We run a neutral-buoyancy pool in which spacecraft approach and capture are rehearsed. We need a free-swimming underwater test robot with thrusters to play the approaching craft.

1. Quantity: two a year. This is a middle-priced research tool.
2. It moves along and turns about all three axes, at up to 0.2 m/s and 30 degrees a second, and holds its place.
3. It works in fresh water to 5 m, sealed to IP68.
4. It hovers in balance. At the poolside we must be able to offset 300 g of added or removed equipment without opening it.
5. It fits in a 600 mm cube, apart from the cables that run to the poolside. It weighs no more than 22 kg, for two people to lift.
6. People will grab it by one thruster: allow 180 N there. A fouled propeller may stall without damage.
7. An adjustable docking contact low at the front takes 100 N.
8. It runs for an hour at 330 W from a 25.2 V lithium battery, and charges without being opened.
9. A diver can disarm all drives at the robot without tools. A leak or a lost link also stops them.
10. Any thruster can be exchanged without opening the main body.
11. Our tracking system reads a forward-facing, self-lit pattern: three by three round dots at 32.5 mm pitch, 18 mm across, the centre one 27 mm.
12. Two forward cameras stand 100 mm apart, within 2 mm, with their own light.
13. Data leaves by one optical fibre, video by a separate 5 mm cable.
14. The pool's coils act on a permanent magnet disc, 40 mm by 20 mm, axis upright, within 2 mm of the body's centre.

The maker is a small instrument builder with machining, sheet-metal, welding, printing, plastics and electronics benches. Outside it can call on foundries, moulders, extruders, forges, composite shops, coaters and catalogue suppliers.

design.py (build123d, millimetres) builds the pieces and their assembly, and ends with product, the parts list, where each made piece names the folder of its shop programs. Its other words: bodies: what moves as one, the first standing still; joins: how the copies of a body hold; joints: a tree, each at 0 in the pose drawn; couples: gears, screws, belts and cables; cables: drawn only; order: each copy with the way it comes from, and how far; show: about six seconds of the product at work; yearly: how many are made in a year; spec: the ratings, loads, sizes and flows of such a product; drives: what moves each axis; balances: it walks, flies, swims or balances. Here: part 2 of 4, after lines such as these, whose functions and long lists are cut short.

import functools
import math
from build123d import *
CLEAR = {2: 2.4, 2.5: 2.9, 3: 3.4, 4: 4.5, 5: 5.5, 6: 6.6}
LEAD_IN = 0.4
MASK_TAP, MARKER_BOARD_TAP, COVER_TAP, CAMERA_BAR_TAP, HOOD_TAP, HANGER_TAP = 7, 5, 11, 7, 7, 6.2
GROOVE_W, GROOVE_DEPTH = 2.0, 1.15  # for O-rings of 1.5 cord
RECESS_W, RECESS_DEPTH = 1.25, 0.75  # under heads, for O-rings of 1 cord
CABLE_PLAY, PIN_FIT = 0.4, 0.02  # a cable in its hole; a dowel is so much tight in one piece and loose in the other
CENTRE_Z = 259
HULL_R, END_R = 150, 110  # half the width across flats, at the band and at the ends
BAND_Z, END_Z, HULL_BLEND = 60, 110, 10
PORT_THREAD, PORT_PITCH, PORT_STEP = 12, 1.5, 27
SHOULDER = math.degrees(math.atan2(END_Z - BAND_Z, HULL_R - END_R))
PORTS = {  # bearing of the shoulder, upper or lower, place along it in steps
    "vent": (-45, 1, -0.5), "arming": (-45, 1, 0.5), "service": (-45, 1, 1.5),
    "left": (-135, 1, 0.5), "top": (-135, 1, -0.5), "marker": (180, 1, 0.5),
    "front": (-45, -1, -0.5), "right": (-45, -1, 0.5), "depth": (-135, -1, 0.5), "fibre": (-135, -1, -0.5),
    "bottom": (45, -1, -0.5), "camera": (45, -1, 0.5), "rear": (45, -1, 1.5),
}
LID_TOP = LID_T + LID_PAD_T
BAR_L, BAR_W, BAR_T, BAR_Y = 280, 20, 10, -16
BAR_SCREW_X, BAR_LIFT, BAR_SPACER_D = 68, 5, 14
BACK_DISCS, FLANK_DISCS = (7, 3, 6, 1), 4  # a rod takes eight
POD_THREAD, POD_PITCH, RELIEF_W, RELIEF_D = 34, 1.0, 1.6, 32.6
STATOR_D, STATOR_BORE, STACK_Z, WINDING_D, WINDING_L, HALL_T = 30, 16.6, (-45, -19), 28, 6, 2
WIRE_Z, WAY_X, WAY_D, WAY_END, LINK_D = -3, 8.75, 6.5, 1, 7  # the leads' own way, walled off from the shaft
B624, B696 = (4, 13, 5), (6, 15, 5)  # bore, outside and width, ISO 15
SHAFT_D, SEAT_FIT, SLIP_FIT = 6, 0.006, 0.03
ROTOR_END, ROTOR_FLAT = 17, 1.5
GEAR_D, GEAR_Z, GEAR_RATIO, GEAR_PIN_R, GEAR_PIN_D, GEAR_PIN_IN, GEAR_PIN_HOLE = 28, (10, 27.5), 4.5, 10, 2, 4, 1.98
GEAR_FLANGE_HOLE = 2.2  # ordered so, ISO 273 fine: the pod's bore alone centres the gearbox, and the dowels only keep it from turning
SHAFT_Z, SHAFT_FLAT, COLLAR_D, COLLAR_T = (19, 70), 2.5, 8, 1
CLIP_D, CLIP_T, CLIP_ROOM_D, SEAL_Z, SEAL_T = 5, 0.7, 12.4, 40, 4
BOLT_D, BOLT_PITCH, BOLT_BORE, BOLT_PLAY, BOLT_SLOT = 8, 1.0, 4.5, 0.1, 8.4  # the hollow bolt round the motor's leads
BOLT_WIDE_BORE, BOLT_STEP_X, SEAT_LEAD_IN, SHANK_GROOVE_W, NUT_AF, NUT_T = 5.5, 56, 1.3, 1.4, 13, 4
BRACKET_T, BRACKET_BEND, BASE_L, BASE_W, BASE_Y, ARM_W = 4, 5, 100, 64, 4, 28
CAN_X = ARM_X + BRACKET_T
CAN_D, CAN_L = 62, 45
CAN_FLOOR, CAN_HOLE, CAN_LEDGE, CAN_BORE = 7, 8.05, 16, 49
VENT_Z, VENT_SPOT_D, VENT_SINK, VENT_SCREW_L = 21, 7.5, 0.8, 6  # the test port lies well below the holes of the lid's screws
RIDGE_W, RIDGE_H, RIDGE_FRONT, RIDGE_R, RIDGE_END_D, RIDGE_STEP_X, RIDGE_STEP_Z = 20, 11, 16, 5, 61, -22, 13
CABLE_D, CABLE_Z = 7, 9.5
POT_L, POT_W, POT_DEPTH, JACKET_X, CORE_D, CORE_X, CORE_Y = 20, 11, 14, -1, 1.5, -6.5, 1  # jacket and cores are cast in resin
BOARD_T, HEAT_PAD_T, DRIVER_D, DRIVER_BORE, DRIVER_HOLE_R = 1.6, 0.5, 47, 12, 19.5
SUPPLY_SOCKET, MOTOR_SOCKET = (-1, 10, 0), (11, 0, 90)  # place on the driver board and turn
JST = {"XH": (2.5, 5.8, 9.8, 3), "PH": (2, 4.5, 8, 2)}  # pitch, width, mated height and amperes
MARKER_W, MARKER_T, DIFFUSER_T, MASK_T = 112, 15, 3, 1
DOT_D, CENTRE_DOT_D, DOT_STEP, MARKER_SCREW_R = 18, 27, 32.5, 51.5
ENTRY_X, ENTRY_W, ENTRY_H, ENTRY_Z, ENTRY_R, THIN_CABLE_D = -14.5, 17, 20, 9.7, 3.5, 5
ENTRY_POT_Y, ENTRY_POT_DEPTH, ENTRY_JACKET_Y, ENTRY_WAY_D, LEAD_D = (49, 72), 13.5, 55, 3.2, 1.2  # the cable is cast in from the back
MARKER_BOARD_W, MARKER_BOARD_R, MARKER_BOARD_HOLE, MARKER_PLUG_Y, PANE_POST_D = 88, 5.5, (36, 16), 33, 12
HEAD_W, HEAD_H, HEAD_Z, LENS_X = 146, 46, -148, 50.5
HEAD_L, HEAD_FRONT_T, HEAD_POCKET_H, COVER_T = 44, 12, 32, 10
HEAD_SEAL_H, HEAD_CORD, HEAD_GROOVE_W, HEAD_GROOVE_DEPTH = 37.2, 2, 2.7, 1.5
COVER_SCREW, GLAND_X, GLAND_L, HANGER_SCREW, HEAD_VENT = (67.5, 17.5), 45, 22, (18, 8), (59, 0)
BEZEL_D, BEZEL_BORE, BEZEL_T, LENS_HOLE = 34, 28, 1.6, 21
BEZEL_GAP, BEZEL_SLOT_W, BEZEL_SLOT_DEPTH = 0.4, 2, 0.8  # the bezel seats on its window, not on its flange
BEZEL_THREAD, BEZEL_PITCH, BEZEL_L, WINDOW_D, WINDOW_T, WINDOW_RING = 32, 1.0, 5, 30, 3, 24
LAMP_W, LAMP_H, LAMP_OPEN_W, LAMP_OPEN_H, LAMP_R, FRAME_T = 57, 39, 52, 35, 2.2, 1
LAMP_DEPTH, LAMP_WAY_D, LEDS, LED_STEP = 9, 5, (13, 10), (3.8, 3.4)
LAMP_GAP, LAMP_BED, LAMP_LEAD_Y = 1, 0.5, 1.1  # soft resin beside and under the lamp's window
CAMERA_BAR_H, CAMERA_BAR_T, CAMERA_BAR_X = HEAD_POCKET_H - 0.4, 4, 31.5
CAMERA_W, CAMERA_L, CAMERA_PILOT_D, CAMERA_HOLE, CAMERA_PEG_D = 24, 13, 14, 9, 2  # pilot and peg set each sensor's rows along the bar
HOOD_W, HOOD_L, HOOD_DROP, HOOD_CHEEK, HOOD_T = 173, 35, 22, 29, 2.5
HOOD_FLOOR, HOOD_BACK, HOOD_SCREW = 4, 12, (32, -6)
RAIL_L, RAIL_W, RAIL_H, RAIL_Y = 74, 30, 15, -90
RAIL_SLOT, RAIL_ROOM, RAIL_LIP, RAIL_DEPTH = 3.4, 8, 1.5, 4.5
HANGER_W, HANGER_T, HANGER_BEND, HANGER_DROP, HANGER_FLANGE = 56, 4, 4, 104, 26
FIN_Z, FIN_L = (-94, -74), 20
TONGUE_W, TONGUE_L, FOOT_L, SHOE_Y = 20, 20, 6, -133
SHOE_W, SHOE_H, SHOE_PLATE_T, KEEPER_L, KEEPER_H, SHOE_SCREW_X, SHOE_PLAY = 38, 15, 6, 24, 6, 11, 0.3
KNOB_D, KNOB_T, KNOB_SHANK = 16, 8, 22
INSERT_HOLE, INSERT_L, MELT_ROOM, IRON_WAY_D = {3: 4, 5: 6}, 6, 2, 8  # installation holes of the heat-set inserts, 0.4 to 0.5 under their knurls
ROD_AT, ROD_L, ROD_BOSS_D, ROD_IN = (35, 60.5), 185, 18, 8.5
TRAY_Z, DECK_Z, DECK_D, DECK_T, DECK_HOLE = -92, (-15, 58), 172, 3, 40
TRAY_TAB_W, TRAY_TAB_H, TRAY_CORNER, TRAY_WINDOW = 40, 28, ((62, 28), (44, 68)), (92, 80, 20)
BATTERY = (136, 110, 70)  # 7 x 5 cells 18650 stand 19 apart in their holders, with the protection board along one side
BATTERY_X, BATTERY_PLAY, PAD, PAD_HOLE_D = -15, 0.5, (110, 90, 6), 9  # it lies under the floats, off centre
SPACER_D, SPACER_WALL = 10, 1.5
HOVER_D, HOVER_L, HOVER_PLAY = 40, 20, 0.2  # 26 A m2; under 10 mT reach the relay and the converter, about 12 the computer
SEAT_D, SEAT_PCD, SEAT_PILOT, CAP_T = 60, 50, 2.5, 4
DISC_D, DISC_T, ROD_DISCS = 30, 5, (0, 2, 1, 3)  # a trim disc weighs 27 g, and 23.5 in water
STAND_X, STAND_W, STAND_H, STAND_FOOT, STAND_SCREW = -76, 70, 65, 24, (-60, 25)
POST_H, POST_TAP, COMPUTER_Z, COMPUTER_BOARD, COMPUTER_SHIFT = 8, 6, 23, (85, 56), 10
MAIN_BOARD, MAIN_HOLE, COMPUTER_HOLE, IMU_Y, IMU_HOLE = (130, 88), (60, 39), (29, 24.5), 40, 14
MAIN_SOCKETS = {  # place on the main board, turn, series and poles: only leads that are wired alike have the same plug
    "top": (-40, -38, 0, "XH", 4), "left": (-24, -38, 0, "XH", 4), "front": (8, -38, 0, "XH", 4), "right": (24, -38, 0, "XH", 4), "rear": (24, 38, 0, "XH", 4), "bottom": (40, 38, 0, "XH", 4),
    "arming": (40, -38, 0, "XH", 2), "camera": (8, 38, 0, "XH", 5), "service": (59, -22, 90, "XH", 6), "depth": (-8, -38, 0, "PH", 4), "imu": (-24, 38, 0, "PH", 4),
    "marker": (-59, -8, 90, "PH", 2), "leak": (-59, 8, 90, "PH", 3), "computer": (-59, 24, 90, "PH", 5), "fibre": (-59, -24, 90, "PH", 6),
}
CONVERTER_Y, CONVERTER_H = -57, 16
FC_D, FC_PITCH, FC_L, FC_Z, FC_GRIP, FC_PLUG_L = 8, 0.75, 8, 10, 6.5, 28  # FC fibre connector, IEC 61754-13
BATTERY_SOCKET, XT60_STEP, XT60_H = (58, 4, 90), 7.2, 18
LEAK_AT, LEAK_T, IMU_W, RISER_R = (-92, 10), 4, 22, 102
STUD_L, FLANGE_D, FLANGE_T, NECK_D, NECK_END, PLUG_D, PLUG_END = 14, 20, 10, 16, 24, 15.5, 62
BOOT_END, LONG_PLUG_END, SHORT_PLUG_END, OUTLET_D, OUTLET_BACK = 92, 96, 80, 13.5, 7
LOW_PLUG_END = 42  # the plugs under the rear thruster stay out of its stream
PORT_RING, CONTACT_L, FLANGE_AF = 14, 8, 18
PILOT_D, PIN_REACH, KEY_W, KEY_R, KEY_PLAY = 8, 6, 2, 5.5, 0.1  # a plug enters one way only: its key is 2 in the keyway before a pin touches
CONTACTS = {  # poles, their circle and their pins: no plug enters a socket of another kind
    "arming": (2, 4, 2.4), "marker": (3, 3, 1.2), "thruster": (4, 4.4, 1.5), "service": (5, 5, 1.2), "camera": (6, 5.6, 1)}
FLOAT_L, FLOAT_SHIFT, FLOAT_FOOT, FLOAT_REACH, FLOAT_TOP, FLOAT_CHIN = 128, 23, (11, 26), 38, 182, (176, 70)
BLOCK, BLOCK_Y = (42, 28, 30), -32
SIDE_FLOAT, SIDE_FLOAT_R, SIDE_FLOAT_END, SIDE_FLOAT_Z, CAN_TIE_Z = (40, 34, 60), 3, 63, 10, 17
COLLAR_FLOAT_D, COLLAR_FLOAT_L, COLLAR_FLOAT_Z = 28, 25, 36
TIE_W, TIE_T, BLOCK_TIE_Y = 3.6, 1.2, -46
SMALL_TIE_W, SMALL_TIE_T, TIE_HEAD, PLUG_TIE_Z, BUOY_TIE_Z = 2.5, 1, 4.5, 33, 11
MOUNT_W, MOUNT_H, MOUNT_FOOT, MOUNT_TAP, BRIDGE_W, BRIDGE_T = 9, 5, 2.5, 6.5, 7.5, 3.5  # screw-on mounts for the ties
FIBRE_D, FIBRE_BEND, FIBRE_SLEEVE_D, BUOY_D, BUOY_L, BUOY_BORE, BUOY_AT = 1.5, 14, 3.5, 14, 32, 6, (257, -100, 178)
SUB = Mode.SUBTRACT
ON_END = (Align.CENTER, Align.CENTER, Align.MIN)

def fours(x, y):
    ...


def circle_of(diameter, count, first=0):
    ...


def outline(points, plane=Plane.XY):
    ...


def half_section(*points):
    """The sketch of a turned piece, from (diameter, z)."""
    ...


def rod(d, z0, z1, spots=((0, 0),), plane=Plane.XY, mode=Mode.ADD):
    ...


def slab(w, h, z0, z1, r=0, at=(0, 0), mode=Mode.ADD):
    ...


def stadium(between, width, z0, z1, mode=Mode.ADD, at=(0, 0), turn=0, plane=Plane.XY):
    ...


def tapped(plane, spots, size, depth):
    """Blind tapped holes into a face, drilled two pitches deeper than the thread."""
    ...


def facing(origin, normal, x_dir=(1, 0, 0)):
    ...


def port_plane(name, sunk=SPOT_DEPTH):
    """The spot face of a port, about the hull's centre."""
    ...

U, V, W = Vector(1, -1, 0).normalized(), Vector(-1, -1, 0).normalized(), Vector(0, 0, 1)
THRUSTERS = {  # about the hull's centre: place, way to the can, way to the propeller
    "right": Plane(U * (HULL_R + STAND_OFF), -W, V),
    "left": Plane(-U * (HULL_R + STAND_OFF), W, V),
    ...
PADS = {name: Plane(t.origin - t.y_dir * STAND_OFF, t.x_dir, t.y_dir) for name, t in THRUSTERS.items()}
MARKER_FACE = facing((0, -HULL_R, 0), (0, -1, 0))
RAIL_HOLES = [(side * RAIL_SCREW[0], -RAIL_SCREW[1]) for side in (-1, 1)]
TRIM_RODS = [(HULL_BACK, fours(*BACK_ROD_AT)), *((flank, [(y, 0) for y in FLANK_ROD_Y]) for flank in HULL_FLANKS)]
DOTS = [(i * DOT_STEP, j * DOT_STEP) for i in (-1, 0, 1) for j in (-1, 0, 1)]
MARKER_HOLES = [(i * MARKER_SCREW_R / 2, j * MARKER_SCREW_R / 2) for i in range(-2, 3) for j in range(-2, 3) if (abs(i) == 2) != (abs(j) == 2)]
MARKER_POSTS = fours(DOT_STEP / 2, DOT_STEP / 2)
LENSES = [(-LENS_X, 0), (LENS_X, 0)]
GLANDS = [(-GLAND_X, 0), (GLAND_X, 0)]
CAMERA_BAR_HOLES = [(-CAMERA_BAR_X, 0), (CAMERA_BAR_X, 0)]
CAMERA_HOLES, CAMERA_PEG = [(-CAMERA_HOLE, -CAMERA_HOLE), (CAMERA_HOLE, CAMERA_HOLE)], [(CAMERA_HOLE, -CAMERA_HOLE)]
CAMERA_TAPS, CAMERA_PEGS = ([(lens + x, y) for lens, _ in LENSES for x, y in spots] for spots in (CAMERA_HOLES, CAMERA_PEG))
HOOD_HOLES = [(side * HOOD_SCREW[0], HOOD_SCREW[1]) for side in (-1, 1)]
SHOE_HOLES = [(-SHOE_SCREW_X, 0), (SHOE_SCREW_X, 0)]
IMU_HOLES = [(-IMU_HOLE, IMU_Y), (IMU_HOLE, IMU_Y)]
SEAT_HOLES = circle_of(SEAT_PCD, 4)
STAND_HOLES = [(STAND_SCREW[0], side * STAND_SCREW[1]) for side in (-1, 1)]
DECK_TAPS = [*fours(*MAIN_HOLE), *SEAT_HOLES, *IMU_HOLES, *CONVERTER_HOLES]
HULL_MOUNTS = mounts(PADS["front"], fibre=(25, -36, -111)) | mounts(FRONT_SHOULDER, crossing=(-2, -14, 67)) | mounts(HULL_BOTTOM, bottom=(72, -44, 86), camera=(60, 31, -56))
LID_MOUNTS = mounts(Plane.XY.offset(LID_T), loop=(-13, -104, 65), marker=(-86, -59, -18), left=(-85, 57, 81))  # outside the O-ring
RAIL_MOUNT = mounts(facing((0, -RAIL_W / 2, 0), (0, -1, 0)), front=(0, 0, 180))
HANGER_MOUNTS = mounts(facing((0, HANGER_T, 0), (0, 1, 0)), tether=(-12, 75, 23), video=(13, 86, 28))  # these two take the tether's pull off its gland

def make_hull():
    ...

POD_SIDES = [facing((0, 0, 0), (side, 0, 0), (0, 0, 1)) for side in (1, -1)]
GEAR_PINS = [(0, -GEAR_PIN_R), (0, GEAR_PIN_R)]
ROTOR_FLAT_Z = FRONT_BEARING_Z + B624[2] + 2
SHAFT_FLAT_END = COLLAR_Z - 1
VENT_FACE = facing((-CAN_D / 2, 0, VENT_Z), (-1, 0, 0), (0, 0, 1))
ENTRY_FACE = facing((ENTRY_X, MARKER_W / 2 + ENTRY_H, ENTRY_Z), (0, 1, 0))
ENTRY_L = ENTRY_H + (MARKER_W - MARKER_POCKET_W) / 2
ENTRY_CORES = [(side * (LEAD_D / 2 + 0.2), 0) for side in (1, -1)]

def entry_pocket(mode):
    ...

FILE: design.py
def make_marker_potting():
    with BuildPart() as resin:
        entry_pocket(Mode.ADD)
        rod(THIN_CABLE_D, ENTRY_JACKET_Y - ENTRY_FACE.origin.Y, 0, plane=ENTRY_FACE, mode=SUB)
        rod(LEAD_D, -ENTRY_L, 0, ENTRY_CORES, ENTRY_FACE, SUB)
    return resin.part


def marker_sheet(thickness):
    slab(MARKER_W, MARKER_W, 0, thickness, 1)
    rod(CLEAR[2.5], 0, thickness, MARKER_HOLES, mode=SUB)
    rod(CLEAR[4], 0, thickness, fours(MARKER_SCREW_R, MARKER_SCREW_R), mode=SUB)


def make_diffuser():
    with BuildPart() as pane:
        marker_sheet(DIFFUSER_T)
    return pane.part


def make_mask():
    with BuildPart() as mask:
        marker_sheet(MASK_T)
        rod(DOT_D, 0, MASK_T, DOTS, mode=SUB)
        rod(CENTRE_DOT_D, 0, MASK_T, mode=SUB)
    return mask.part


def make_marker_board():
    with BuildPart() as board:
        slab(MARKER_BOARD_W, MARKER_BOARD_W, 0, BOARD_T, MARKER_BOARD_R)
        rod(2.2, 0, BOARD_T, fours(*MARKER_BOARD_HOLE), mode=SUB)
        rod(PANE_POST_D + 1, 0, BOARD_T, MARKER_POSTS, mode=SUB)
    return board.part


# ---- Camera head
WINDOW_SEAT = BEZEL_L + WINDOW_T - BEZEL_GAP
WINDOW_GROOVE_D = WINDOW_RING + 1.5
LAMP_SEAT = FRAME_T + WINDOW_T + LAMP_BED
HEAD_BOTTOM = facing((0, -HEAD_H / 2, 0), (0, -1, 0))


def make_camera_housing():
    inner, outer = WINDOW_GROOVE_D - GROOVE_W, WINDOW_GROOVE_D + GROOVE_W
    with BuildPart() as housing:
        slab(HEAD_W, HEAD_H, -HEAD_L, 0, 1)
        stadium(2 * LENS_X, HEAD_POCKET_H, -HEAD_L, -HEAD_FRONT_T, SUB)
        rod(BEZEL_THREAD, -BEZEL_L - 1, 0, LENSES, mode=SUB)
        rod(BEZEL_THREAD - BEZEL_PITCH, -WINDOW_SEAT, 0, LENSES, mode=SUB)
        rod(LENS_HOLE, -HEAD_FRONT_T, 0, LENSES, mode=SUB)
        with BuildSketch(Plane.XY.offset(-WINDOW_SEAT)):
            with Locations(*LENSES):
                Circle(outer / 2)
                Circle(inner / 2, mode=SUB)
        extrude(amount=-GROOVE_DEPTH, mode=SUB)
        slab(LAMP_W, LAMP_H, -LAMP_SEAT, 0, LAMP_R, mode=SUB)
        slab(LAMP_OPEN_W, LAMP_OPEN_H, -LAMP_DEPTH, 0, LAMP_R, mode=SUB)
        rod(LAMP_WAY_D, -HEAD_FRONT_T, 0, mode=SUB)
        tapped(facing((0, 0, -HEAD_L), (0, 0, -1)), fours(*COVER_SCREW), 4, COVER_TAP)
        tapped(facing((0, 0, -HEAD_FRONT_T), (0, 0, -1)), CAMERA_BAR_HOLES, 3, CAMERA_BAR_TAP)
        tapped(HEAD_BOTTOM, HOOD_HOLES, 3, HOOD_TAP)
    return housing.part


def make_camera_cover():
    with BuildPart() as cover:
        slab(HEAD_W, HEAD_H, -COVER_T, 0, 1)
        with BuildSketch():
            SlotCenterToCenter(2 * LENS_X, HEAD_SEAL_H + HEAD_GROOVE_W)
            SlotCenterToCenter(2 * LENS_X, HEAD_SEAL_H - HEAD_GROOVE_W, mode=SUB)
        extrude(amount=-HEAD_GROOVE_DEPTH, mode=SUB)
        rod(CLEAR[4], -COVER_T, 0, fours(*COVER_SCREW), mode=SUB)
        rod(PORT_THREAD, -COVER_T, 0, GLANDS, mode=SUB)
        rod(PORT_THREAD + 2 * RECESS_W, -COVER_T, RECESS_DEPTH - COVER_T, GLANDS, mode=SUB)
        rod(3, -COVER_T, 0, [HEAD_VENT], mode=SUB)
        rod(3 + 2 * RECESS_W, -COVER_T, RECESS_DEPTH - COVER_T, [HEAD_VENT], mode=SUB)
        tapped(facing((0, 0, -COVER_T), (0, 0, -1)), fours(*HANGER_SCREW), 4, HANGER_TAP)
    return cover.part


def make_camera_bar():
    with BuildPart() as bar:
        stadium(2 * LENS_X, CAMERA_BAR_H, 0, CAMERA_BAR_T)
        rod(CAMERA_PILOT_D + PIN_FIT, 0, CAMERA_BAR_T, LENSES, mode=SUB)
        rod(CAMERA_PEG_D + PIN_FIT, 0, CAMERA_BAR_T, CAMERA_PEGS, mode=SUB)
        rod(2, 0, CAMERA_BAR_T, CAMERA_TAPS, mode=SUB)
        rod(CLEAR[3], 0, CAMERA_BAR_T, CAMERA_BAR_HOLES, mode=SUB)
        rod(LAMP_WAY_D, 0, CAMERA_BAR_T, mode=SUB)
    return bar.part


BEZEL_RELIEF_D = BEZEL_THREAD - 1.4


def make_bezel():
    with BuildPart() as bezel:
        revolve(half_section(
            (BEZEL_BORE, -BEZEL_L), (BEZEL_RELIEF_D, -BEZEL_L), (BEZEL_THREAD, 0.7 - BEZEL_L), (BEZEL_THREAD, -RELIEF_W), (BEZEL_RELIEF_D, -RELIEF_W),
            (BEZEL_RELIEF_D, 0), (BEZEL_D, 0), (BEZEL_D, BEZEL_T), (BEZEL_BORE, BEZEL_T)), Axis.Z)
        slab(BEZEL_D + 1, BEZEL_SLOT_W, BEZEL_T - BEZEL_SLOT_DEPTH, BEZEL_T, mode=SUB)
    return bezel.part


def make_lens_window():
    with BuildPart() as window:
        rod(WINDOW_D, 0, WINDOW_T)
    return window.part


def make_lamp_window():
    with BuildPart() as window:
        slab(LAMP_W - 2 * LAMP_GAP, LAMP_H - 2 * LAMP_GAP, 0, WINDOW_T, LAMP_R - LAMP_GAP)
    return window.part


def make_lamp_potting():
    """Soft clear resin fills the lamp's pocket: there is no air to flood, and the window floats in it."""
    with BuildPart() as resin:
        slab(LAMP_OPEN_W, LAMP_OPEN_H, BOARD_T - LAMP_DEPTH, -LAMP_SEAT, LAMP_R)
        slab(LAMP_W, LAMP_H, -LAMP_SEAT, -FRAME_T, LAMP_R)
        with Locations((0, 0, -LAMP_DEPTH)):
            add(make_lamp(), mode=SUB)
        with Locations((0, 0, -FRAME_T - WINDOW_T)):
            add(make_lamp_window(), mode=SUB)
    return resin.part


def make_lamp_frame():
    with BuildPart() as frame:
        slab(LAMP_W - 0.4, LAMP_H - 0.4, 0, FRAME_T, LAMP_R)
        slab(LAMP_OPEN_W - 0.4, LAMP_OPEN_H - 0.4, 0, FRAME_T, 1, mode=SUB)
    return frame.part


def make_hood():
    """A flared shade below and beside the lenses, on a collar that embraces the housing."""
    def channel(half, floor, top, z):
        inner = half - HOOD_T
        return outline([(-half, top), (-half, floor - HOOD_FLOOR), (half, floor - HOOD_FLOOR), (half, top), (inner, top), (inner, floor), (-inner, floor), (-inner, top)], Plane.XY.offset(z))

    half, floor = HEAD_W / 2 + HOOD_T + 0.3, -HEAD_H / 2
    with BuildPart() as hood:
        loft([channel(half, floor, -floor, -HOOD_BACK), channel(half, floor, -floor, 0), channel(HOOD_W / 2, floor - HOOD_DROP, -floor - HOOD_CHEEK, HOOD_L)], ruled=True)
        rod(CLEAR[3], 0, HOOD_FLOOR, HOOD_HOLES, HEAD_BOTTOM, SUB)
    return hood.part


def rail_outline():
    """Slotted profile 15 x 30, about its middle."""
    w, h = RAIL_W / 2, RAIL_H / 2
    quarter = [(w - RAIL_DEPTH, RAIL_ROOM / 2), (w - RAIL_LIP, RAIL_ROOM / 2), (w - RAIL_LIP, RAIL_SLOT / 2), (w, RAIL_SLOT / 2), (w, h)]
    half = quarter + [(-y, z) for y, z in quarter[::-1]]
    return half + [(-y, -z) for y, z in half]


def make_rail():
    with BuildPart() as rail:
        extrude(outline(rail_outline(), Plane.YZ), RAIL_L / 2, both=True)
        rod(CLEAR[4], -RAIL_H, RAIL_H, [(x, -y - RAIL_Y) for x, y in RAIL_HOLES], mode=SUB)
        tapped(RAIL_MOUNT["front"].offset(-RAIL_DEPTH), [(0, 0)], 3, MOUNT_TAP)
    return rail.part


WEB_Y = HEAD_L + COVER_T - HULL_R
HANGER_TOP = -END_Z - RAIL_H
HANGER_KNEE = HANGER_BEND + HANGER_T


def tongue_outline():
    """The hanger's foot, seen from above: it runs out into a tongue along the front thruster's bearing."""
    root, shoe = HANGER_T - HANGER_KNEE, Vector(0, SHOE_Y - WEB_Y, 0)
    tip_a, tip_b = (shoe + V * TONGUE_L + U * side * TONGUE_W / 2 for side in (1, -1))
    neck_a, neck_b = (shoe - V * TONGUE_L + U * side * TONGUE_W / 2 for side in (1, -1))
    edge = HANGER_W / 2
    return [(-edge, root), (-edge, root - FOOT_L), (neck_b.X + root - FOOT_L - neck_b.Y, root - FOOT_L), (tip_b.X, tip_b.Y), (tip_a.X, tip_a.Y), (edge, neck_a.Y + edge - neck_a.X), (edge, root)]


def make_hanger():
    """Bent sheet: a flange under the rail, a web on the camera's cover, a side fin and a foot. Origin: top of the web's front face."""
    def bend(plane, centre, quadrant):
        with BuildSketch(plane) as sketch:
            with Locations(centre):
                Circle(HANGER_KNEE)
                Circle(HANGER_BEND, mode=SUB)
                Rectangle(HANGER_KNEE, HANGER_KNEE, align=quadrant, mode=Mode.INTERSECT)
        return sketch.sketch

    edge, low = HANGER_W / 2, HANGER_KNEE - HANGER_DROP
    with BuildPart() as hanger:
        slab(HANGER_W, HANGER_T, low, -HANGER_KNEE, at=(0, HANGER_T / 2))
        extrude(bend(Plane.YZ, (HANGER_KNEE, -HANGER_KNEE), (Align.MAX, Align.MIN)), edge, both=True)
        slab(HANGER_W, HANGER_FLANGE - HANGER_KNEE, -HANGER_T, 0, at=(0, (HANGER_FLANGE + HANGER_KNEE) / 2))
        extrude(bend(Plane.YZ, (-HANGER_BEND, low), (Align.MIN, Align.MAX)), edge, both=True)
        extrude(outline(tongue_outline(), Plane.XY.offset(-HANGER_DROP)), HANGER_T, dir=(0, 0, 1))
        extrude(bend(Plane.XY.offset(FIN_Z[0]), (-edge, -HANGER_BEND), (Align.MAX, Align.MIN)), FIN_Z[1] - FIN_Z[0])
        slab(HANGER_T, FIN_L - HANGER_BEND, *FIN_Z, at=(-edge - HANGER_BEND - HANGER_T / 2, -(FIN_L + HANGER_BEND) / 2))
        rod(CLEAR[4], -HANGER_T, 0, [(x, -y - WEB_Y) for x, y in RAIL_HOLES], mode=SUB)
        rod(CLEAR[4], -HANGER_T, 0, fours(*HANGER_SCREW), facing((0, 0, HEAD_Z - HANGER_TOP), (0, -1, 0)), SUB)
        for seat in HANGER_MOUNTS.values():
            rod(3, -HANGER_T, 0, plane=seat, mode=SUB)
    return hanger.part


SHOE_SLOT_Z = SHOE_H - HANGER_T
SHOE_FLOOR = Plane.XY.offset(SHOE_SLOT_Z - SHOE_PLAY)
SHOE_FACE = facing((0, SHOE_W / 2 - SHOE_PLATE_T, SHOE_SLOT_Z / 2), (0, 1, 0))
INSERT_SEATS = ((5, [(0, 0)], SHOE_FLOOR), (3, SHOE_HOLES, SHOE_FACE))


def make_shoe():
    """The docking shoe slides on the hanger's tongue along x. The thumb screw's insert is set from above, through the keeper, so that clamping draws it into its seat."""
    with BuildPart() as shoe:
        slab(SHOE_W, SHOE_W - SHOE_PLATE_T, 0, SHOE_H, 1, (0, -SHOE_PLATE_T / 2))
        slab(KEEPER_L, SHOE_W - 2 * SHOE_PLATE_T, SHOE_H, SHOE_H + KEEPER_H, 1)
        slab(SHOE_W, TONGUE_W + 2 * SHOE_PLAY, SHOE_SLOT_Z - SHOE_PLAY, SHOE_H, mode=SUB)
        rod(IRON_WAY_D, SHOE_H, SHOE_H + KEEPER_H, mode=SUB)
        rod(CLEAR[5], 0, SHOE_SLOT_Z, mode=SUB)
        for size, spots, face in INSERT_SEATS:
            rod(INSERT_HOLE[size], -INSERT_L - MELT_ROOM, 0, spots, face, SUB)
    return shoe.part


def make_shoe_plate():
    with BuildPart() as plate:
        slab(SHOE_W, SHOE_H, 0, SHOE_PLATE_T, 1, (0, (SHOE_SLOT_Z - SHOE_H) / 2))
        with Locations(*[(x, y, SHOE_PLATE_T) for x, y in SHOE_HOLES]):
            CounterBoreHole(CLEAR[3] / 2, 3.1, 2, SHOE_PLATE_T)
    return plate.part


def make_thumb_screw():
    with BuildPart() as screw:
        revolve(half_section((0, -KNOB_SHANK), (3.8, -KNOB_SHANK), (5, 0.6 - KNOB_SHANK), (5, 0), (KNOB_D, 0), (KNOB_D, KNOB_T - 0.8), (KNOB_D - 1.6, KNOB_T), (0, KNOB_T)), Axis.Z)
    return screw.part


# ---- Rack
TRAY_END = BATTERY[0] / 2 + BATTERY_PLAY
SPACER_L = [top - bottom - DECK_T for bottom, top in zip((TRAY_Z, *DECK_Z), DECK_Z)]


def tray_outline():
    (a, b), (c, d) = TRAY_CORNER
    return [(BATTERY_X + a, -b), (BATTERY_X + a, b), (c, d), (-c, d), (BATTERY_X - a, b), (BATTERY_X - a, -b), (-c, -d), (c, -d)]


def make_battery_tray():
    with BuildPart() as tray:
        with BuildSketch(Plane.XZ) as section:
            with Locations((BATTERY_X, 0)):
                Rectangle(2 * (TRAY_END + DECK_T), TRAY_TAB_H, align=(Align.CENTER, Align.MIN))
            fillet(section.vertices().group_by(Axis.Y)[0], 2 * DECK_T)
            with Locations((BATTERY_X, DECK_T)):
                RectangleRounded(2 * TRAY_END, 2 * TRAY_TAB_H, DECK_T, align=(Align.CENTER, Align.MIN), mode=SUB)
        extrude(amount=TRAY_TAB_W / 2, both=True)
        extrude(outline(tray_outline()), DECK_T, dir=(0, 0, 1))
        slab(*TRAY_WINDOW[:2], 0, DECK_T, TRAY_WINDOW[2], (BATTERY_X, 0), SUB)
        rod(CLEAR[6], 0, DECK_T, fours(*ROD_AT), mode=SUB)
    return tray.part


def make_deck():
    """Both decks are alike: the lower carries magnet and computer, the upper the main board, the inertial unit and the fibre converter."""
    with BuildPart() as deck:
        rod(DECK_D, 0, DECK_T)
        rod(DECK_HOLE, 0, DECK_T, mode=SUB)
        rod(CLEAR[6], 0, DECK_T, fours(*ROD_AT), mode=SUB)
        rod(3, 0, DECK_T, DECK_TAPS, mode=SUB)
        rod(CLEAR[3], 0, DECK_T, STAND_HOLES, mode=SUB)
    return deck.part


LOWER_DECK = DECK_Z[0] + DECK_T
STAND_FACE = facing((STAND_X + DECK_T, 0, COMPUTER_Z - LOWER_DECK), (1, 0, 0), (0, 1, 0))


def make_computer_stand():
    """An angle of sheet that holds the computer upright at the deck's edge, away from the magnet."""
    with BuildPart() as stand:
        with BuildSketch(Plane.XZ) as section:
            with Locations((STAND_X, 0)):
                Rectangle(STAND_FOOT, STAND_H, align=Align.MIN)
            fillet(section.vertices().group_by(Axis.X)[0].sort_by(Axis.Y)[0], 2 * DECK_T)
            with Locations((STAND_X + DECK_T, DECK_T)):
                RectangleRounded(2 * STAND_FOOT, 2 * STAND_H, DECK_T, align=Align.MIN, mode=SUB)
        extrude(amount=STAND_W / 2, both=True)
        rod(3, 0, DECK_T, STAND_HOLES, mode=SUB)
        rod(2.5, -DECK_T, 0, fours(*COMPUTER_HOLE), STAND_FACE, SUB)
    return stand.part


def ring(outside, bore, length):
    with BuildPart() as part:
        rod(outside, 0, length)
        rod(bore, 0, length, mode=SUB)
    return part.part


def make_battery_spacer():
    return ring(SPACER_D, SPACER_D - 2 * SPACER_WALL, SPACER_L[0])


def make_deck_spacer():
    return ring(SPACER_D, SPACER_D - 2 * SPACER_WALL, SPACER_L[1])


def make_trim_disc():
    return ring(DISC_D, CLEAR[6], DISC_T)


def make_battery_pad():
    with BuildPart() as pad:
        slab(PAD[0], PAD[1], 0, PAD[2], 5, (BATTERY_X, 0))
        rod(PAD_HOLE_D, 0, PAD[2], SEAT_HOLES + STAND_HOLES, mode=SUB)
    return pad.part


SEAT_H = HOVER_L / 2 - LOWER_DECK
SEAT_FLOOR = SEAT_H - HOVER_L - HOVER_PLAY


def make_magnet_seat():
    pilot, bore = DECK_HOLE - 0.3, HOVER_D + HOVER_PLAY
    with BuildPart() as seat:
        revolve(half_section((0, -SEAT_PILOT), (pilot - 1, -SEAT_PILOT), (pilot, 0.5 - SEAT_PILOT), (pilot, 0), (SEAT_D, 0), (SEAT_D, SEAT_H), (bore + 2, SEAT_H), (bore, SEAT_H - 1), (bore, SEAT_FLOOR), (0, SEAT_FLOOR)), Axis.Z)
        rod(CLEAR[3], 0, SEAT_H, SEAT_HOLES, mode=SUB)
    return seat.part


def make_magnet_cap():
    with BuildPart() as cap:
        rod(SEAT_D, 0, CAP_T)
        rod(CLEAR[3], 0, CAP_T, SEAT_HOLES, mode=SUB)
    return cap.part

def make_main_board():
    with BuildPart() as board:
        slab(*MAIN_BOARD, 0, BOARD_T, 3)
        rod(3.2, 0, BOARD_T, fours(*MAIN_HOLE), mode=SUB)
        rod(4.5, 0, BOARD_T, [(BATTERY_SOCKET[0], BATTERY_SOCKET[1] + side * XT60_STEP / 2) for side in (-1, 1)], mode=SUB)
    return board.part


def float_outline():
    """The long float's section, as distance from the hull's axis and height; its foot lies on the shoulder below the ports."""
    cos, sin = math.cos(math.radians(SHOULDER)), math.sin(math.radians(SHOULDER))
    upper, lower = (((HULL_R + END_R) / 2 + s * cos, (BAND_Z + END_Z) / 2 - s * sin) for s in FLOAT_FOOT)
    crest = (upper[0] + FLOAT_REACH * sin, upper[1] + FLOAT_REACH * cos)
    return [lower, FLOAT_CHIN, (FLOAT_TOP, crest[1]), crest, upper]


def make_long_float():
    with BuildPart() as block:
        extrude(outline(float_outline(), Plane.YZ), FLOAT_L / 2, both=True)
    return block.part


def make_block_float():
    with BuildPart() as block:
        slab(BLOCK[0], BLOCK[1], 0, BLOCK[2])
    return block.part


def make_side_float():
    with BuildPart() as block:
        slab(SIDE_FLOAT[0], SIDE_FLOAT[1], 0, SIDE_FLOAT[2], SIDE_FLOAT_R, (SIDE_FLOAT_END - SIDE_FLOAT[0] / 2, 0))
        rod(CAN_D, 0, SIDE_FLOAT[2], mode=SUB)
    return block.part


def make_collar_float():
    return ring(COLLAR_FLOAT_D, PLUG_D, COLLAR_FLOAT_L)


def make_buoy():
    return ring(BUOY_D, BUOY_BORE, BUOY_L)


# ---- Bought parts
SCREW_HEADS = {  # diameter, height and key
    "ISO4762": {2: (3.8, 2, 1.5), 3: (5.5, 3, 2.5), 4: (7, 4, 3)},
    "ISO7380": {2.5: (4.7, 1.4, 1.5), 3: (5.7, 1.65, 2), 4: (7.6, 2.2, 2.5), 5: (9.5, 2.75, 3)},
    "ISO7380-2": {3: (6.9, 1.65, 2)},
    "ISO10642": {3: (6.72, 1.86, 2), 4: (8.96, 2.48, 2.5)},
}


def hexagon(across, z0, z1, mode=Mode.ADD):
    with BuildSketch(Plane.XY.offset(z0)) as sketch:
        RegularPolygon(across / 2, 6, major_radius=False)
    extrude(sketch.sketch, z1 - z0, mode=mode)


def make_screw(standard, d, length):
    head, high, key = SCREW_HEADS[standard][d]
    crown = {"ISO4762": [(d, 0), (head, 0), (head, 0.9 * high), (0.9 * head, high), (0, high)],
             "ISO7380": [(d, 0), (head, 0), (head, 0.15 * high), (0.8 * head, 0.62 * high), (0.5 * head, high), (0, high)],
             "ISO7380-2": [(d, 0), (head, 0), (head, 0.42 * high), (0.75 * head, 0.42 * high), (0.42 * head, high), (0, high)],
             "ISO10642": [(d, -high), (head, 0), (0, 0)]}[standard]
    with BuildPart() as screw:
        revolve(half_section((0, -length), (0.8 * d, -length), (d, 0.1 * d - length), *crown), Axis.Z)
        hexagon(key, crown[-1][1] - 0.55 * high, crown[-1][1], SUB)
    return screw.part


def make_pin(d, length):
    with BuildPart() as pin:
        revolve(half_section((0, 0), (0.8 * d, 0), (d, 0.1 * d), (d, length - 0.1 * d), (0.8 * d, length), (0, length)), Axis.Z)
    return pin.part


def make_rod(length):
    with BuildPart() as stud:
        rod(6, -length, 0)
    return stud.part


def make_insert(size):
    """Drawn at the size of its hole: the knurls are melted into the wall"""
    with BuildPart() as insert:
        rod(INSERT_HOLE[size], -INSERT_L, 0)
        rod(size, -INSERT_L, 0, mode=SUB)
    return insert.part


def make_nut():
    with BuildPart() as nut:
        hexagon(10, 0, 5.2)
        revolve(half_section((0, 5.2), (9.4, 5.2), (8, 7), (0, 7)), Axis.Z)
        rod(6, 0, 7, mode=SUB)
    return nut.part


def make_can_nut():
    with BuildPart() as nut:
        hexagon(NUT_AF, 0, NUT_T)
        rod(BOLT_D, 0, NUT_T, mode=SUB)
    return nut.part


def make_o_ring(bore, cord):
    with BuildPart() as seal:
        Torus((bore + cord) / 2, cord / 2)
    return seal.part


def cord_seal(w, h, r, cord):
    """An O-ring as it lies in a groove with straight sides."""
    with BuildSketch() as way:
        SlotOverall(w, h) if 2 * r == h else RectangleRounded(w, h, r)
    path = way.sketch.wires()[0]
    with BuildPart() as seal:
        with BuildSketch(Plane(path @ 0, z_dir=path % 0)):
            Circle(cord / 2)
        sweep(path=path)
    return seal.part


def make_clip():
    with BuildPart() as clip:
        rod(11, 0, CLIP_T)
        rod(CLIP_D, 0, CLIP_T, mode=SUB)
        slab(6, 4.1, 0, CLIP_T, at=(3, 0), mode=SUB)
    return clip.part


def make_bearing_ring(size, inner):
    """The outer ring carries the row of balls, drawn as a rib that runs in the inner ring's raceway."""
    bore, outside, width = size
    parting = bore + 0.32 * (outside - bore) + (0 if inner else 0.3)
    face = bore if inner else outside
    with BuildPart() as part:
        revolve(half_section((face, 0), (face, width), (parting, width), (parting, 0.7 * width), (parting - 1, width / 2), (parting, 0.3 * width), (parting, 0)), Axis.Z)
    return part.part


def make_shaft_seal():
    """A cup whose sprung lip faces the water."""
    d, lip = B696[1] + 0.09, SHAFT_D - SLIP_FIT - 0.04
    with BuildPart() as seal:
        revolve(half_section((d, 0), (d, SEAL_T), (d - 2, SEAL_T), (d - 2, 1.2), (8.4, 1.2), (7.6, SEAL_T - 0.5), (lip, SEAL_T - 0.5), (lip, SEAL_T - 1.5), (7, 0)), Axis.Z)
    return seal.part


HALL_Z = STACK_Z[1] + WINDING_L + HALL_T


def make_stator():
    """Laminations, end windings, and the ring that carries the Hall sensors and the leads."""
    z0, z1 = STACK_Z
    with BuildPart() as stator:
        revolve(half_section(
            (18, z0 - WINDING_L), (WINDING_D, z0 - WINDING_L), (WINDING_D, z0), (STATOR_D - 0.04, z0), (STATOR_D - 0.04, z1), (WINDING_D, z1), (WINDING_D, HALL_Z),
            (8, HALL_Z), (8, HALL_Z - HALL_T), (18, HALL_Z - HALL_T), (18, z1), (STATOR_BORE, z1), (STATOR_BORE, z0), (18, z0)), Axis.Z)
    return stator.part


def make_gear_case():
    z0, z1 = GEAR_Z
    with BuildPart() as case:
        revolve(half_section((9.5, z0), (GEAR_D - SLIP_FIT, z0), (GEAR_D - SLIP_FIT, z1), (12, z1), (12, z1 - 4), (22.6, z1 - 4), (22.6, z0 + 2.2), (9.5, z0 + 2.2)), Axis.Z)
        rod(GEAR_FLANGE_HOLE, z0, z0 + 2.2, GEAR_PINS, mode=SUB)
    return case.part


def d_bore(d, flat, z0, z1):
    with BuildSketch(Plane.XY.offset(z0)) as sketch:
        Circle(d / 2)
        with Locations((flat + 0.02, 0)):
            Rectangle(d, d, align=(Align.MIN, Align.CENTER), mode=SUB)
    extrude(sketch.sketch, z1 - z0, mode=SUB)


def make_sun():
    with BuildPart() as sun:
        rod(6.2, ROTOR_FLAT_Z, ROTOR_END + 0.5)
        d_bore(B624[0], ROTOR_FLAT, ROTOR_FLAT_Z, ROTOR_END + 0.5)
    return sun.part


def make_carrier():
    with BuildPart() as carrier:
        rod(7.8, ROTOR_FLAT_Z + 0.6, SHAFT_Z[0] - 1, circle_of(14.4, 3))
        rod(22, SHAFT_Z[0] - 1, SHAFT_Z[0] + 4)
        rod(11.8, SHAFT_Z[0] + 4, SHAFT_FLAT_END)
        d_bore(SHAFT_D, SHAFT_FLAT, SHAFT_Z[0] - 0.5, SHAFT_FLAT_END)
    return carrier.part


def make_socket(series, poles):
    pitch, wide, high, _ = JST[series]
    with BuildPart() as header:
        slab(pitch * (poles + 1), wide, 0, high - 2.5)
        slab(pitch * (poles + 1) - 2, wide - 1.6, high - 2.5, high)
    return header.part


def lead_socket(name):
    return make_socket(*MAIN_SOCKETS[name][3:])


def make_battery_socket():
    with BuildPart() as header:
        extrude(outline([(-8, -4), (5, -4), (8, -1.5), (8, 1.5), (5, 4), (-8, 4)]), XT60_H, dir=(0, 0, 1))
    return header.part


def port_body(*head):
    """A stud M12 x 1.5 under a head with an O-ring groove."""
    outer = PORT_RING + 2 * GROOVE_W
    return half_section((0, -STUD_L), (PORT_THREAD, -STUD_L), (PORT_THREAD, 0), (PORT_RING, 0), (PORT_RING, GROOVE_DEPTH), (outer, GROOVE_DEPTH), (outer, 0), (FLANGE_D, 0), *head)


def spanner_flats(top):
    with BuildSketch(Plane.XY.offset(top)) as sketch:
        Circle(FLANGE_D)
        RegularPolygon(FLANGE_AF / 2, 6, major_radius=False, mode=SUB)
    extrude(sketch.sketch, 3 - top, mode=SUB)


def contacts(kind, long, mode):
    poles, circle, pin = CONTACTS[kind]
    rod(pin, NECK_END - CONTACT_L - long, NECK_END - CONTACT_L, circle_of(circle, poles), mode=mode)


def pilot_key(play, mode):
    slab(KEY_R + play, KEY_W + 2 * play, NECK_END - CONTACT_L, NECK_END, at=((KEY_R + play) / 2, 0), mode=mode)


def make_bulkhead(kind="thruster"):
    with BuildPart() as body:
        revolve(port_body((FLANGE_D, FLANGE_T - 1), (FLANGE_D - 2, FLANGE_T), (NECK_D, FLANGE_T), (NECK_D, NECK_END), (PILOT_D + 2 * LEAD_IN, NECK_END), (PILOT_D, NECK_END - LEAD_IN),
                          (PILOT_D, NECK_END - CONTACT_L), (0, NECK_END - CONTACT_L)), Axis.Z)
        spanner_flats(FLANGE_T)
        pilot_key(KEY_PLAY, SUB)
        contacts(kind, PIN_REACH + 1, SUB)
    return body.part


def make_flush_plug():
    with BuildPart() as plug:
        revolve(port_body((FLANGE_D, 3), (FLANGE_D - 2, 4), (0, 4)), Axis.Z)
        hexagon(6, 1, 4, SUB)
    return plug.part


PENETRATOR_END = 34


def make_penetrator():
    """A plain feed-through, sold with the fibre cast in."""
    with BuildPart() as body:
        revolve(port_body((FLANGE_D, 12), (23, 12), (23, PENETRATOR_END - 1), (21, PENETRATOR_END), (16, PENETRATOR_END), (16, PENETRATOR_END - 2), (9, PENETRATOR_END - 2), (9, PENETRATOR_END - 6), (0, PENETRATOR_END - 6)), Axis.Z)
        spanner_flats(12)
        rod(FIBRE_D, -STUD_L, PENETRATOR_END, mode=SUB)
    return body.part


def make_coupler():
    with BuildPart() as coupler:
        rod(BUOY_BORE - 0.1, 0, BUOY_L)
        rod(FIBRE_D, 0, BUOY_L / 2, mode=SUB)
    return coupler.part


def make_plug(*tail, kind="thruster"):
    """A moulded rubber plug; its hard, keyed pilot stands in the bulkhead."""
    with BuildPart() as plug:
        revolve(half_section((0, NECK_END - CONTACT_L), (PILOT_D + 0.04, NECK_END - CONTACT_L), (PILOT_D + 0.04, NECK_END), (PLUG_D, NECK_END), *tail, (0, tail[-1][1])), Axis.Z)
        pilot_key(0, Mode.ADD)
        contacts(kind, PIN_REACH, Mode.ADD)
    return plug.part


def make_marker_plug():
    return make_plug((PLUG_D, 48), (11, 56), (10, PLUG_END), kind="marker")


def make_low_plug(kind="thruster"):
    return make_plug((PLUG_D, NECK_END + 3), (OUTLET_D, NECK_END + 5), (OUTLET_D, LOW_PLUG_END - 1), (OUTLET_D - 2, LOW_PLUG_END), kind=kind)


def make_angle_plug(end):
    return make_plug((PLUG_D, 48), (11, 56), (11, end - 18), (OUTLET_D, end - 16), (OUTLET_D, end - 1), (OUTLET_D - 2, end))


def make_block_tie():
    """A cable tie round the block float and the bracket's arm."""
    high = BLOCK[2] + BRACKET_T
    with BuildPart() as tie:
        slab(BLOCK[1] + 2 * TIE_T, high + 2 * TIE_T, -TIE_W / 2, TIE_W / 2, TIE_T)
        slab(BLOCK[1], high, -TIE_W / 2, TIE_W / 2, mode=SUB)
    return tie.part


def taut(rounds, out=0):
    """The outline of a strap that is drawn round circles (x, y, radius), listed anticlockwise."""
    normals = [math.degrees(math.atan2(v - y, u - x) - math.acos((r - s) / math.hypot(u - x, v - y))) for (x, y, r), (u, v, s) in zip(rounds, rounds[1:] + rounds[:1])]
    with BuildSketch() as sketch:
        with BuildLine():
            arcs = [CenterArc((x, y), r + out, start, (end - start) % 360) for (x, y, r), start, end in zip(rounds, normals[-1:] + normals, normals)]
            for a, b in zip(arcs, arcs[1:] + arcs[:1]):
                Line(a @ 1, b @ 0)
        make_face()
    return sketch.sketch


def make_can_tie():
    """A cable tie round the side float and the can."""
    rounds = [(0, 0, CAN_D / 2), *((SIDE_FLOAT_END - SIDE_FLOAT_R, side * (SIDE_FLOAT[1] / 2 - SIDE_FLOAT_R), SIDE_FLOAT_R) for side in (-1, 1))]
    with BuildPart() as tie:
        extrude(taut(rounds, TIE_T), TIE_W / 2, both=True)
        extrude(taut(rounds), TIE_W / 2, both=True, mode=SUB)
    return tie.part


def tie_lock(r, tail):
    """The head of a small tie, at r from the origin, and what is left of its tail."""
    with BuildPart() as lock:
        slab(TIE_HEAD, TIE_HEAD, -TIE_HEAD / 2, TIE_HEAD / 2, SMALL_TIE_T, (r + TIE_HEAD / 2, 0))
        slab(tail, SMALL_TIE_T, -SMALL_TIE_W / 2, SMALL_TIE_W / 2, at=(r + TIE_HEAD + tail / 2, 0))
    return lock.part


def make_tie(d, tail):
    with BuildPart() as tie:
        rod(d + 2 * SMALL_TIE_T, -SMALL_TIE_W / 2, SMALL_TIE_W / 2)
        add(tie_lock(d / 2, tail))
        rod(d, -TIE_HEAD, TIE_HEAD, mode=SUB)
    return tie.part


BRIDGE = Plane.YZ.offset(MOUNT_W)
BRIDGE_EDGES = [(side * (BRIDGE_W - BRIDGE_T) / 2, MOUNT_H - BRIDGE_T / 2, BRIDGE_T / 2) for side in (-1, 1)]


def make_tie_mount():
    """A foot for the screw, and a saddle. The cable lies along x, and the tie passes under the saddle's bridge."""
    with BuildPart() as mount:
        slab(2 * MOUNT_W, MOUNT_W, 0, MOUNT_FOOT, 1, (MOUNT_W / 2, 0))
        slab(MOUNT_W, MOUNT_W, 0, MOUNT_H, 1, (MOUNT_W, 0))
        slab(TIE_W, MOUNT_W, 0, MOUNT_H, at=(MOUNT_W, 0), mode=SUB)
        extrude(BRIDGE * taut(BRIDGE_EDGES), TIE_W / 2, both=True)
        rod(CLEAR[3], 0, MOUNT_FOOT, mode=SUB)
    return mount.part


def bundle(sizes):
    """Cables side by side on a mount's bridge, as circles."""
    return [(sum(sizes[k:]) - (sum(sizes) + d) / 2, MOUNT_H + d / 2, d / 2) for k, d in enumerate(sizes)]


def make_cable_tie(sizes, turn=90, tail=1, round_too=BRIDGE_EDGES):
    """A small tie, drawn tight round cables and a mount's bridge. Its head sits on the last cable."""
    rounds = [*round_too, *bundle(sizes)]
    x, y, r = rounds[-1]
    with BuildPart() as tie:
        extrude(taut(rounds, SMALL_TIE_T), SMALL_TIE_W / 2, both=True)
        with Locations(Pos(x, y) * Rot(0, 0, turn)):
            add(tie_lock(r + SMALL_TIE_T / 4, tail))
        extrude(taut(rounds), TIE_HEAD, both=True, mode=SUB)
    return tie.part


def make_grommet():
    """It grips each of the lamp's leads in a hole of its own, and dams the resin."""
    long = HEAD_FRONT_T + CAMERA_BAR_T - LAMP_DEPTH - 0.5
    with BuildPart() as grommet:
        rod(LAMP_WAY_D + 3, -1, 0)
        rod(LAMP_WAY_D + 0.2, 0, long)
        rod(LEAD_D, -1, long, [(0, -LAMP_LEAD_Y), (0, LAMP_LEAD_Y)], mode=SUB)
    return grommet.part


def make_gland():
    with BuildPart() as gland:
        rod(PORT_THREAD, -8, 5.5)
        hexagon(15, 0, 3.5)
        revolve(half_section((0, 5.5), (16.7, 5.5), (16.7, 16), (12, GLAND_L), (0, GLAND_L)), Axis.Z)
        rod(5, -8, GLAND_L, mode=SUB)
    return gland.part


CAMERA_BACK = -HEAD_FRONT_T - CAMERA_BAR_T - CAMERA_L


def make_camera():
    back, front = -HEAD_FRONT_T - CAMERA_BAR_T, -WINDOW_SEAT - 0.5
    with BuildPart() as camera:
        slab(CAMERA_W, CAMERA_W, CAMERA_BACK, back, 3.5)
        revolve(half_section((0, back), (CAMERA_PILOT_D, back), (CAMERA_PILOT_D, front - 0.5), (12, front), (8, front - 2), (5, front - 1), (0, front - 0.6)), Axis.Z)
        rod(CAMERA_PEG_D, back, back + CAMERA_BAR_T - 1, CAMERA_PEG)
        rod(CLEAR[2], CAMERA_BACK, back, CAMERA_HOLES, mode=SUB)
    return camera.part


def make_lamp():
    with BuildPart() as lamp:
        slab(LAMP_OPEN_W - 0.4, LAMP_OPEN_H - 0.4, 0, BOARD_T, LAMP_R)
        with Locations((0, 0, BOARD_T)):
            with GridLocations(*LED_STEP, *LEDS):
                Cone(1.4, 0.8, 2.6, align=ON_END)
    return lamp.part


def make_battery():
    with BuildPart() as pack:
        Box(*BATTERY, align=ON_END)
        fillet(pack.edges(), 4)
    return pack.part


def make_hover_magnet():
    with BuildPart() as magnet:
        rod(HOVER_D, 0, HOVER_L)
        chamfer(magnet.edges().filter_by(GeomType.CIRCLE), 0.2)
    return magnet.part


def make_post(size):
    with BuildPart() as post:
        hexagon(size + 2.5, 0, POST_H)
        rod(size, -DECK_T, 0)
        rod(size, POST_H - POST_TAP, POST_H, mode=SUB)
    return post.part


def make_computer():
    with BuildPart() as computer:
        slab(*COMPUTER_BOARD, 0, BOARD_T, 3, (COMPUTER_SHIFT, 0))
        slab(36, 36, BOARD_T, 13)
        slab(18, 50, BOARD_T, 15, at=(43.5, 0))
        rod(2.7, 0, BOARD_T, fours(*COMPUTER_HOLE), mode=SUB)
    return computer.part


def make_imu():
    with BuildPart() as imu:
        slab(2 * IMU_HOLE + 8, IMU_W, 0, 3, 2)
        slab(20, IMU_W, 3, 12, 2)
        rod(CLEAR[3], 0, 3, [(x, 0) for x, _ in IMU_HOLES], mode=SUB)
    return imu.part


FC_FACE = facing((0, -IMU_W / 2 - FC_L, FC_Z), (0, -1, 0))


def make_converter():
    """A module on the inertial unit's footprint, with an FC socket in its side."""
    with BuildPart() as module:
        add(make_imu())
        slab(20, IMU_W, 3, CONVERTER_H, 2)
        rod(FC_D, -FC_L, 0, plane=FC_FACE)
    return module.part


def make_fibre_plug():
    """Knurled nut, body and short boot, from the socket's face outward."""
    with BuildPart() as plug:
        revolve(half_section((0, 0), (FC_D, 0), (FC_D, -FC_GRIP), (10, -FC_GRIP), (10, 3), (6, 3), (6, 8), (3, FC_PLUG_L - FC_GRIP), (0, FC_PLUG_L - FC_GRIP)), Axis.Z)
    return plug.part


def make_leak_probe():
    with BuildPart() as probe:
        slab(12, 20, 0, LEAK_T, 1)
    return probe.part


# ---- Places
HULL = Pos(0, 0, CENTRE_Z)
FLIP = Rot(180, 0, 0)
NAMES = list(THRUSTERS)
T = [HULL * Location(plane) for plane in THRUSTERS.values()]
BLADE_TURN = (102, 10, 30, 0, 20, 0)
CAN_TURN = (0, -90, 0, 0, -90, -90)  # the way each cable leaves its can
P = [t * Rot(0, 0, turn) for t, turn in zip(T, BLADE_TURN)]
SIDES = [[t * Location(side) for side in POD_SIDES] for t in T]
CANS = [near * Pos(WIRE_Z, 0, CAN_X) * Rot(0, 0, -turn) for (near, _), turn in zip(SIDES, CAN_TURN)]
CAN_LIDS = [can * Pos(0, 0, CAN_L) for can in CANS]
DRIVERS = [can * Pos(0, 0, CAN_LEDGE + HEAT_PAD_T) for can in CANS]
SUPPLY_SOCKETS, MOTOR_SOCKETS = ([board * Pos(x, y, BOARD_T) * Rot(0, 0, turn) for board in DRIVERS] for x, y, turn in (SUPPLY_SOCKET, MOTOR_SOCKET))
BRACKETS = [HULL * Location(pad) for pad in PADS.values()]
PORT = {name: HULL * Location(port_plane(name)) for name in PORTS}
LID = HULL * Pos(0, 0, END_Z)
BAR = LID * Pos(0, BAR_Y, LID_TOP + BAR_LIFT)
MARKER = HULL * Location(MARKER_FACE)
HEAD = MARKER * Pos(0, HEAD_Z, 0)
COVER_BACK = HEAD * Pos(0, 0, -HEAD_L - COVER_T)
RAIL, HANGER = HULL * Pos(0, RAIL_Y, -END_Z - RAIL_H / 2), HULL * Pos(0, WEB_Y, HANGER_TOP)
SHOE = HULL * Location(Plane((0, SHOE_Y, HANGER_TOP - HANGER_DROP - SHOE_SLOT_Z), V, W))
LOWER, UPPER = (HULL * Pos(0, 0, z + DECK_T) for z in DECK_Z)
MAIN_Z = DECK_Z[1] + DECK_T + POST_H
COMPUTER, MAIN, IMU = LOWER * Location(STAND_FACE) * Pos(0, 0, POST_H), HULL * Pos(0, 0, MAIN_Z), UPPER * Pos(0, IMU_Y, -DECK_T) * FLIP
CONVERTER = UPPER * Pos(0, CONVERTER_Y, 0)
FIBRE_PLUG = CONVERTER * Location(FC_FACE)
LEAD_SOCKETS = {name: MAIN * Pos(x, y, BOARD_T) * Rot(0, 0, turn) for name, (x, y, turn, *_) in MAIN_SOCKETS.items()}
VENTS = [*(can * Location(VENT_FACE) * Pos(0, 0, -VENT_SINK) for can in CANS), COVER_BACK * Pos(*HEAD_VENT) * FLIP]
TRIMS = [HULL * Location(face) * Pos(x, y) for face, spots in TRIM_RODS for x, y in spots]
TRIM_ROD_DISCS = [*BACK_DISCS, *[FLANK_DISCS] * (len(TRIMS) - len(BACK_DISCS))]
TRIM_TOPS = [place * Pos(0, 0, count * DISC_T) for place, count in zip(TRIMS, TRIM_ROD_DISCS)]
PLUGS, SHORT_PLUGS = ["rear", "bottom"], ["top", "front"]
CARRIERS = ((HULL, HULL_MOUNTS), (LID, LID_MOUNTS), (HANGER, HANGER_MOUNTS), (RAIL, RAIL_MOUNT))
MOUNTS = {name: carrier * Location(seat) for carrier, seats in CARRIERS for name, seat in seats.items()}
LONG_FLOAT = HULL * Location(Plane(U * FLOAT_SHIFT, -U, W))
BESIDE_CAN = HULL * Location(Plane(THRUSTERS["left"].origin + V * WIRE_Z + W * (CAN_X + SIDE_FLOAT_Z), (-1, 0, 0), W))
BUOY = HULL * Pos(*BUOY_AT) * Rot(0, 90, 0) * Pos(0, 0, -BUOY_L / 2)


def at(place, spots, z=0):
    return [place * Pos(x, y, z) for x, y in spots]


def each(places, spots, z=0):
    return [spot for place in places for spot in at(place, spots, z)]


def copies(part, places):
    return [place * part for place in places]


# ---- The ways of the outer cables, which are tied to the hull, lid, rail and hanger, clear of the ducts
TIES = {name: place * Location(BRIDGE) for name, place in MOUNTS.items()} | {"pair": HULL * Pos(94, -4, -152) * Rot(179, 56, -125)}  # one binds two cables to each other
TIED = {  # the cables in each tie
    "fibre": [FIBRE_SLEEVE_D], "crossing": [FIBRE_SLEEVE_D, THIN_CABLE_D], "pair": [CABLE_D, THIN_CABLE_D],
    **{name: [CABLE_D] for name in ("front", "left", "bottom")}, **{name: [THIN_CABLE_D] for name in ("loop", "marker", "camera", "tether", "video")}}
WAYS = {  # points about the hull's centre, and ties with the cable's place in them
    "right": [(136, -173, -116), (93, -210, -81), (107, -249, -81), (143, -240, -120), (151, -217, -131)],
    "left": [(-106, 115, 120), ("left", 0), (-111, 31, 122), (-173, 6, 114), (-213, -22, 108), (-225, -52, 124), (-196, -91, 146), (-148, -125, 149)],
    "front": [(-70, -234, -33), (-52, -168, -88), ("front", 0), (18, -125, -119), (69, -164, -125)],
    "rear": [(70, 234, -28), (73, 177, -80)],  # too short to reach the blades
    "top": [(-90, -79, 152), (-126, -66, 148), (-152, -69, 144), (-166, -92, 129)],
    "bottom": [(83, 74, -135), ("bottom", 0), (79, 10, -128), ("pair", 0), (133, 9, -167), (170, 33, -160), (150, 74, -121)],
    "camera": [(50, -41, -123), ("camera", 0), (79, -7, -127), ("pair", 1), (120, 3, -155), (129, 55, -138)],
    "marker": [(-9, -147, 96), ("crossing", 1), (12, -114, 131), (-10, -112, 169), (-28, -127, 159), (-26, -131, 143), ("loop", 0), (-12, -66, 132), (-46, -61, 129), ("marker", 0), (-158, -62, 142), (-179, -59, 159), (-206, -35, 158), (-203, -19, 141)],
    "video": [(-44, -55, -160), (-39, -58, -184), ("tether", 0), ("video", 0), (78, -94, -244), (163, -104, -224), (212, -101, -140), (272, -101, -60)],
    "fibre": [(-119, -106, -106), (-108, -122, -87), ("fibre", 0), (-71, -157, 32), (-48, -149, 70), (-13, -129, 102), ("crossing", 0), (12, -108, 128), (114, -135, 150), (163, -139, 135), (200, -120, 143), (223, -106, 164)],  # it leaves the penetrator in a bend of R8, not in a kink
}
OUTLETS = {  # length of the plug, bearing of its outlet
    "left": (LONG_PLUG_END, 157), "top": (SHORT_PLUG_END, -153), "front": (SHORT_PLUG_END, -148), "rear": (LOW_PLUG_END, 38), "bottom": (LOW_PLUG_END, -168), "camera": (LOW_PLUG_END, -152)}


def point(place, *local):
    return (place * Pos(*local)).position


def hanging(name, inside, exit, entry=None, inward=None):
    """A cable that leaves a hole, hangs from tie to tie along its way and enters a plug."""
    curves, points = [Line(inside, exit)], [exit]
    for station in WAYS[name]:
        if station[0] in TIES:
            tie, place = station
            ends = (point(TIES[tie], *bundle(TIED[tie])[place][:2], side * SMALL_TIE_W) for side in (-1, 1))
            grip = Line(*sorted(ends, key=lambda end: (end - points[-1]).length))
            curves += [Spline(*points, grip @ 0, tangents=(curves[-1] % 1, grip % 0), tangent_scalars=(1, 1)), grip]
            points = [grip @ 1]
        else:
            points.append(point(HULL, *station))
    points += [entry] if entry else []
    return *curves, Spline(*points, tangents=(curves[-1] % 1, (inward or points[-1] - points[-2]).normalized()), tangent_scalars=(1, 1))


def plug_entry(name):
    if name in OUTLETS:
        end, bearing = OUTLETS[name]
        outlet = PORT[name] * Pos(0, 0, end - OUTLET_BACK) * Rot(0, 0, bearing)
        return point(outlet, OUTLET_D / 2, 0, 0), -Plane(outlet).x_dir
    return point(PORT[name], 0, 0, BOOT_END if name == "right" else PLUG_END), -Plane(PORT[name]).z_dir


def gland(x):
    return point(HEAD, x, 0, CAMERA_BACK), point(COVER_BACK, x, 0, -GLAND_L)


RUNS = {name: hanging(name, point(lid, JACKET_X, 0, CABLE_Z), point(lid, RIDGE_FRONT, 0, CABLE_Z), *plug_entry(name)) for name, lid in zip(NAMES, CAN_LIDS)} | {
    "marker": hanging("marker", point(MARKER, ENTRY_X, ENTRY_JACKET_Y, ENTRY_Z), point(MARKER, *ENTRY_FACE.origin), *plug_entry("marker")),
    "camera": hanging("camera", *gland(GLAND_X), *plug_entry("camera")),
    "video": hanging("video", *gland(-GLAND_X)),
    "fibre": hanging("fibre", *(point(PORT["fibre"], 0, 0, PENETRATOR_END - z) for z in (6, 5)), point(BUOY, 0, 0, 0), Vector(1, 0, 0)),
}


if __name__ == "__main__":
    O = [(0, 0)]
    both_sides = [side for pair in SIDES for side in pair]
    nears, fars = zip(*SIDES)
    rods = fours(*ROD_AT)
    assembly = Compound(children=[
        HULL * make_hull(),  # Hull-1
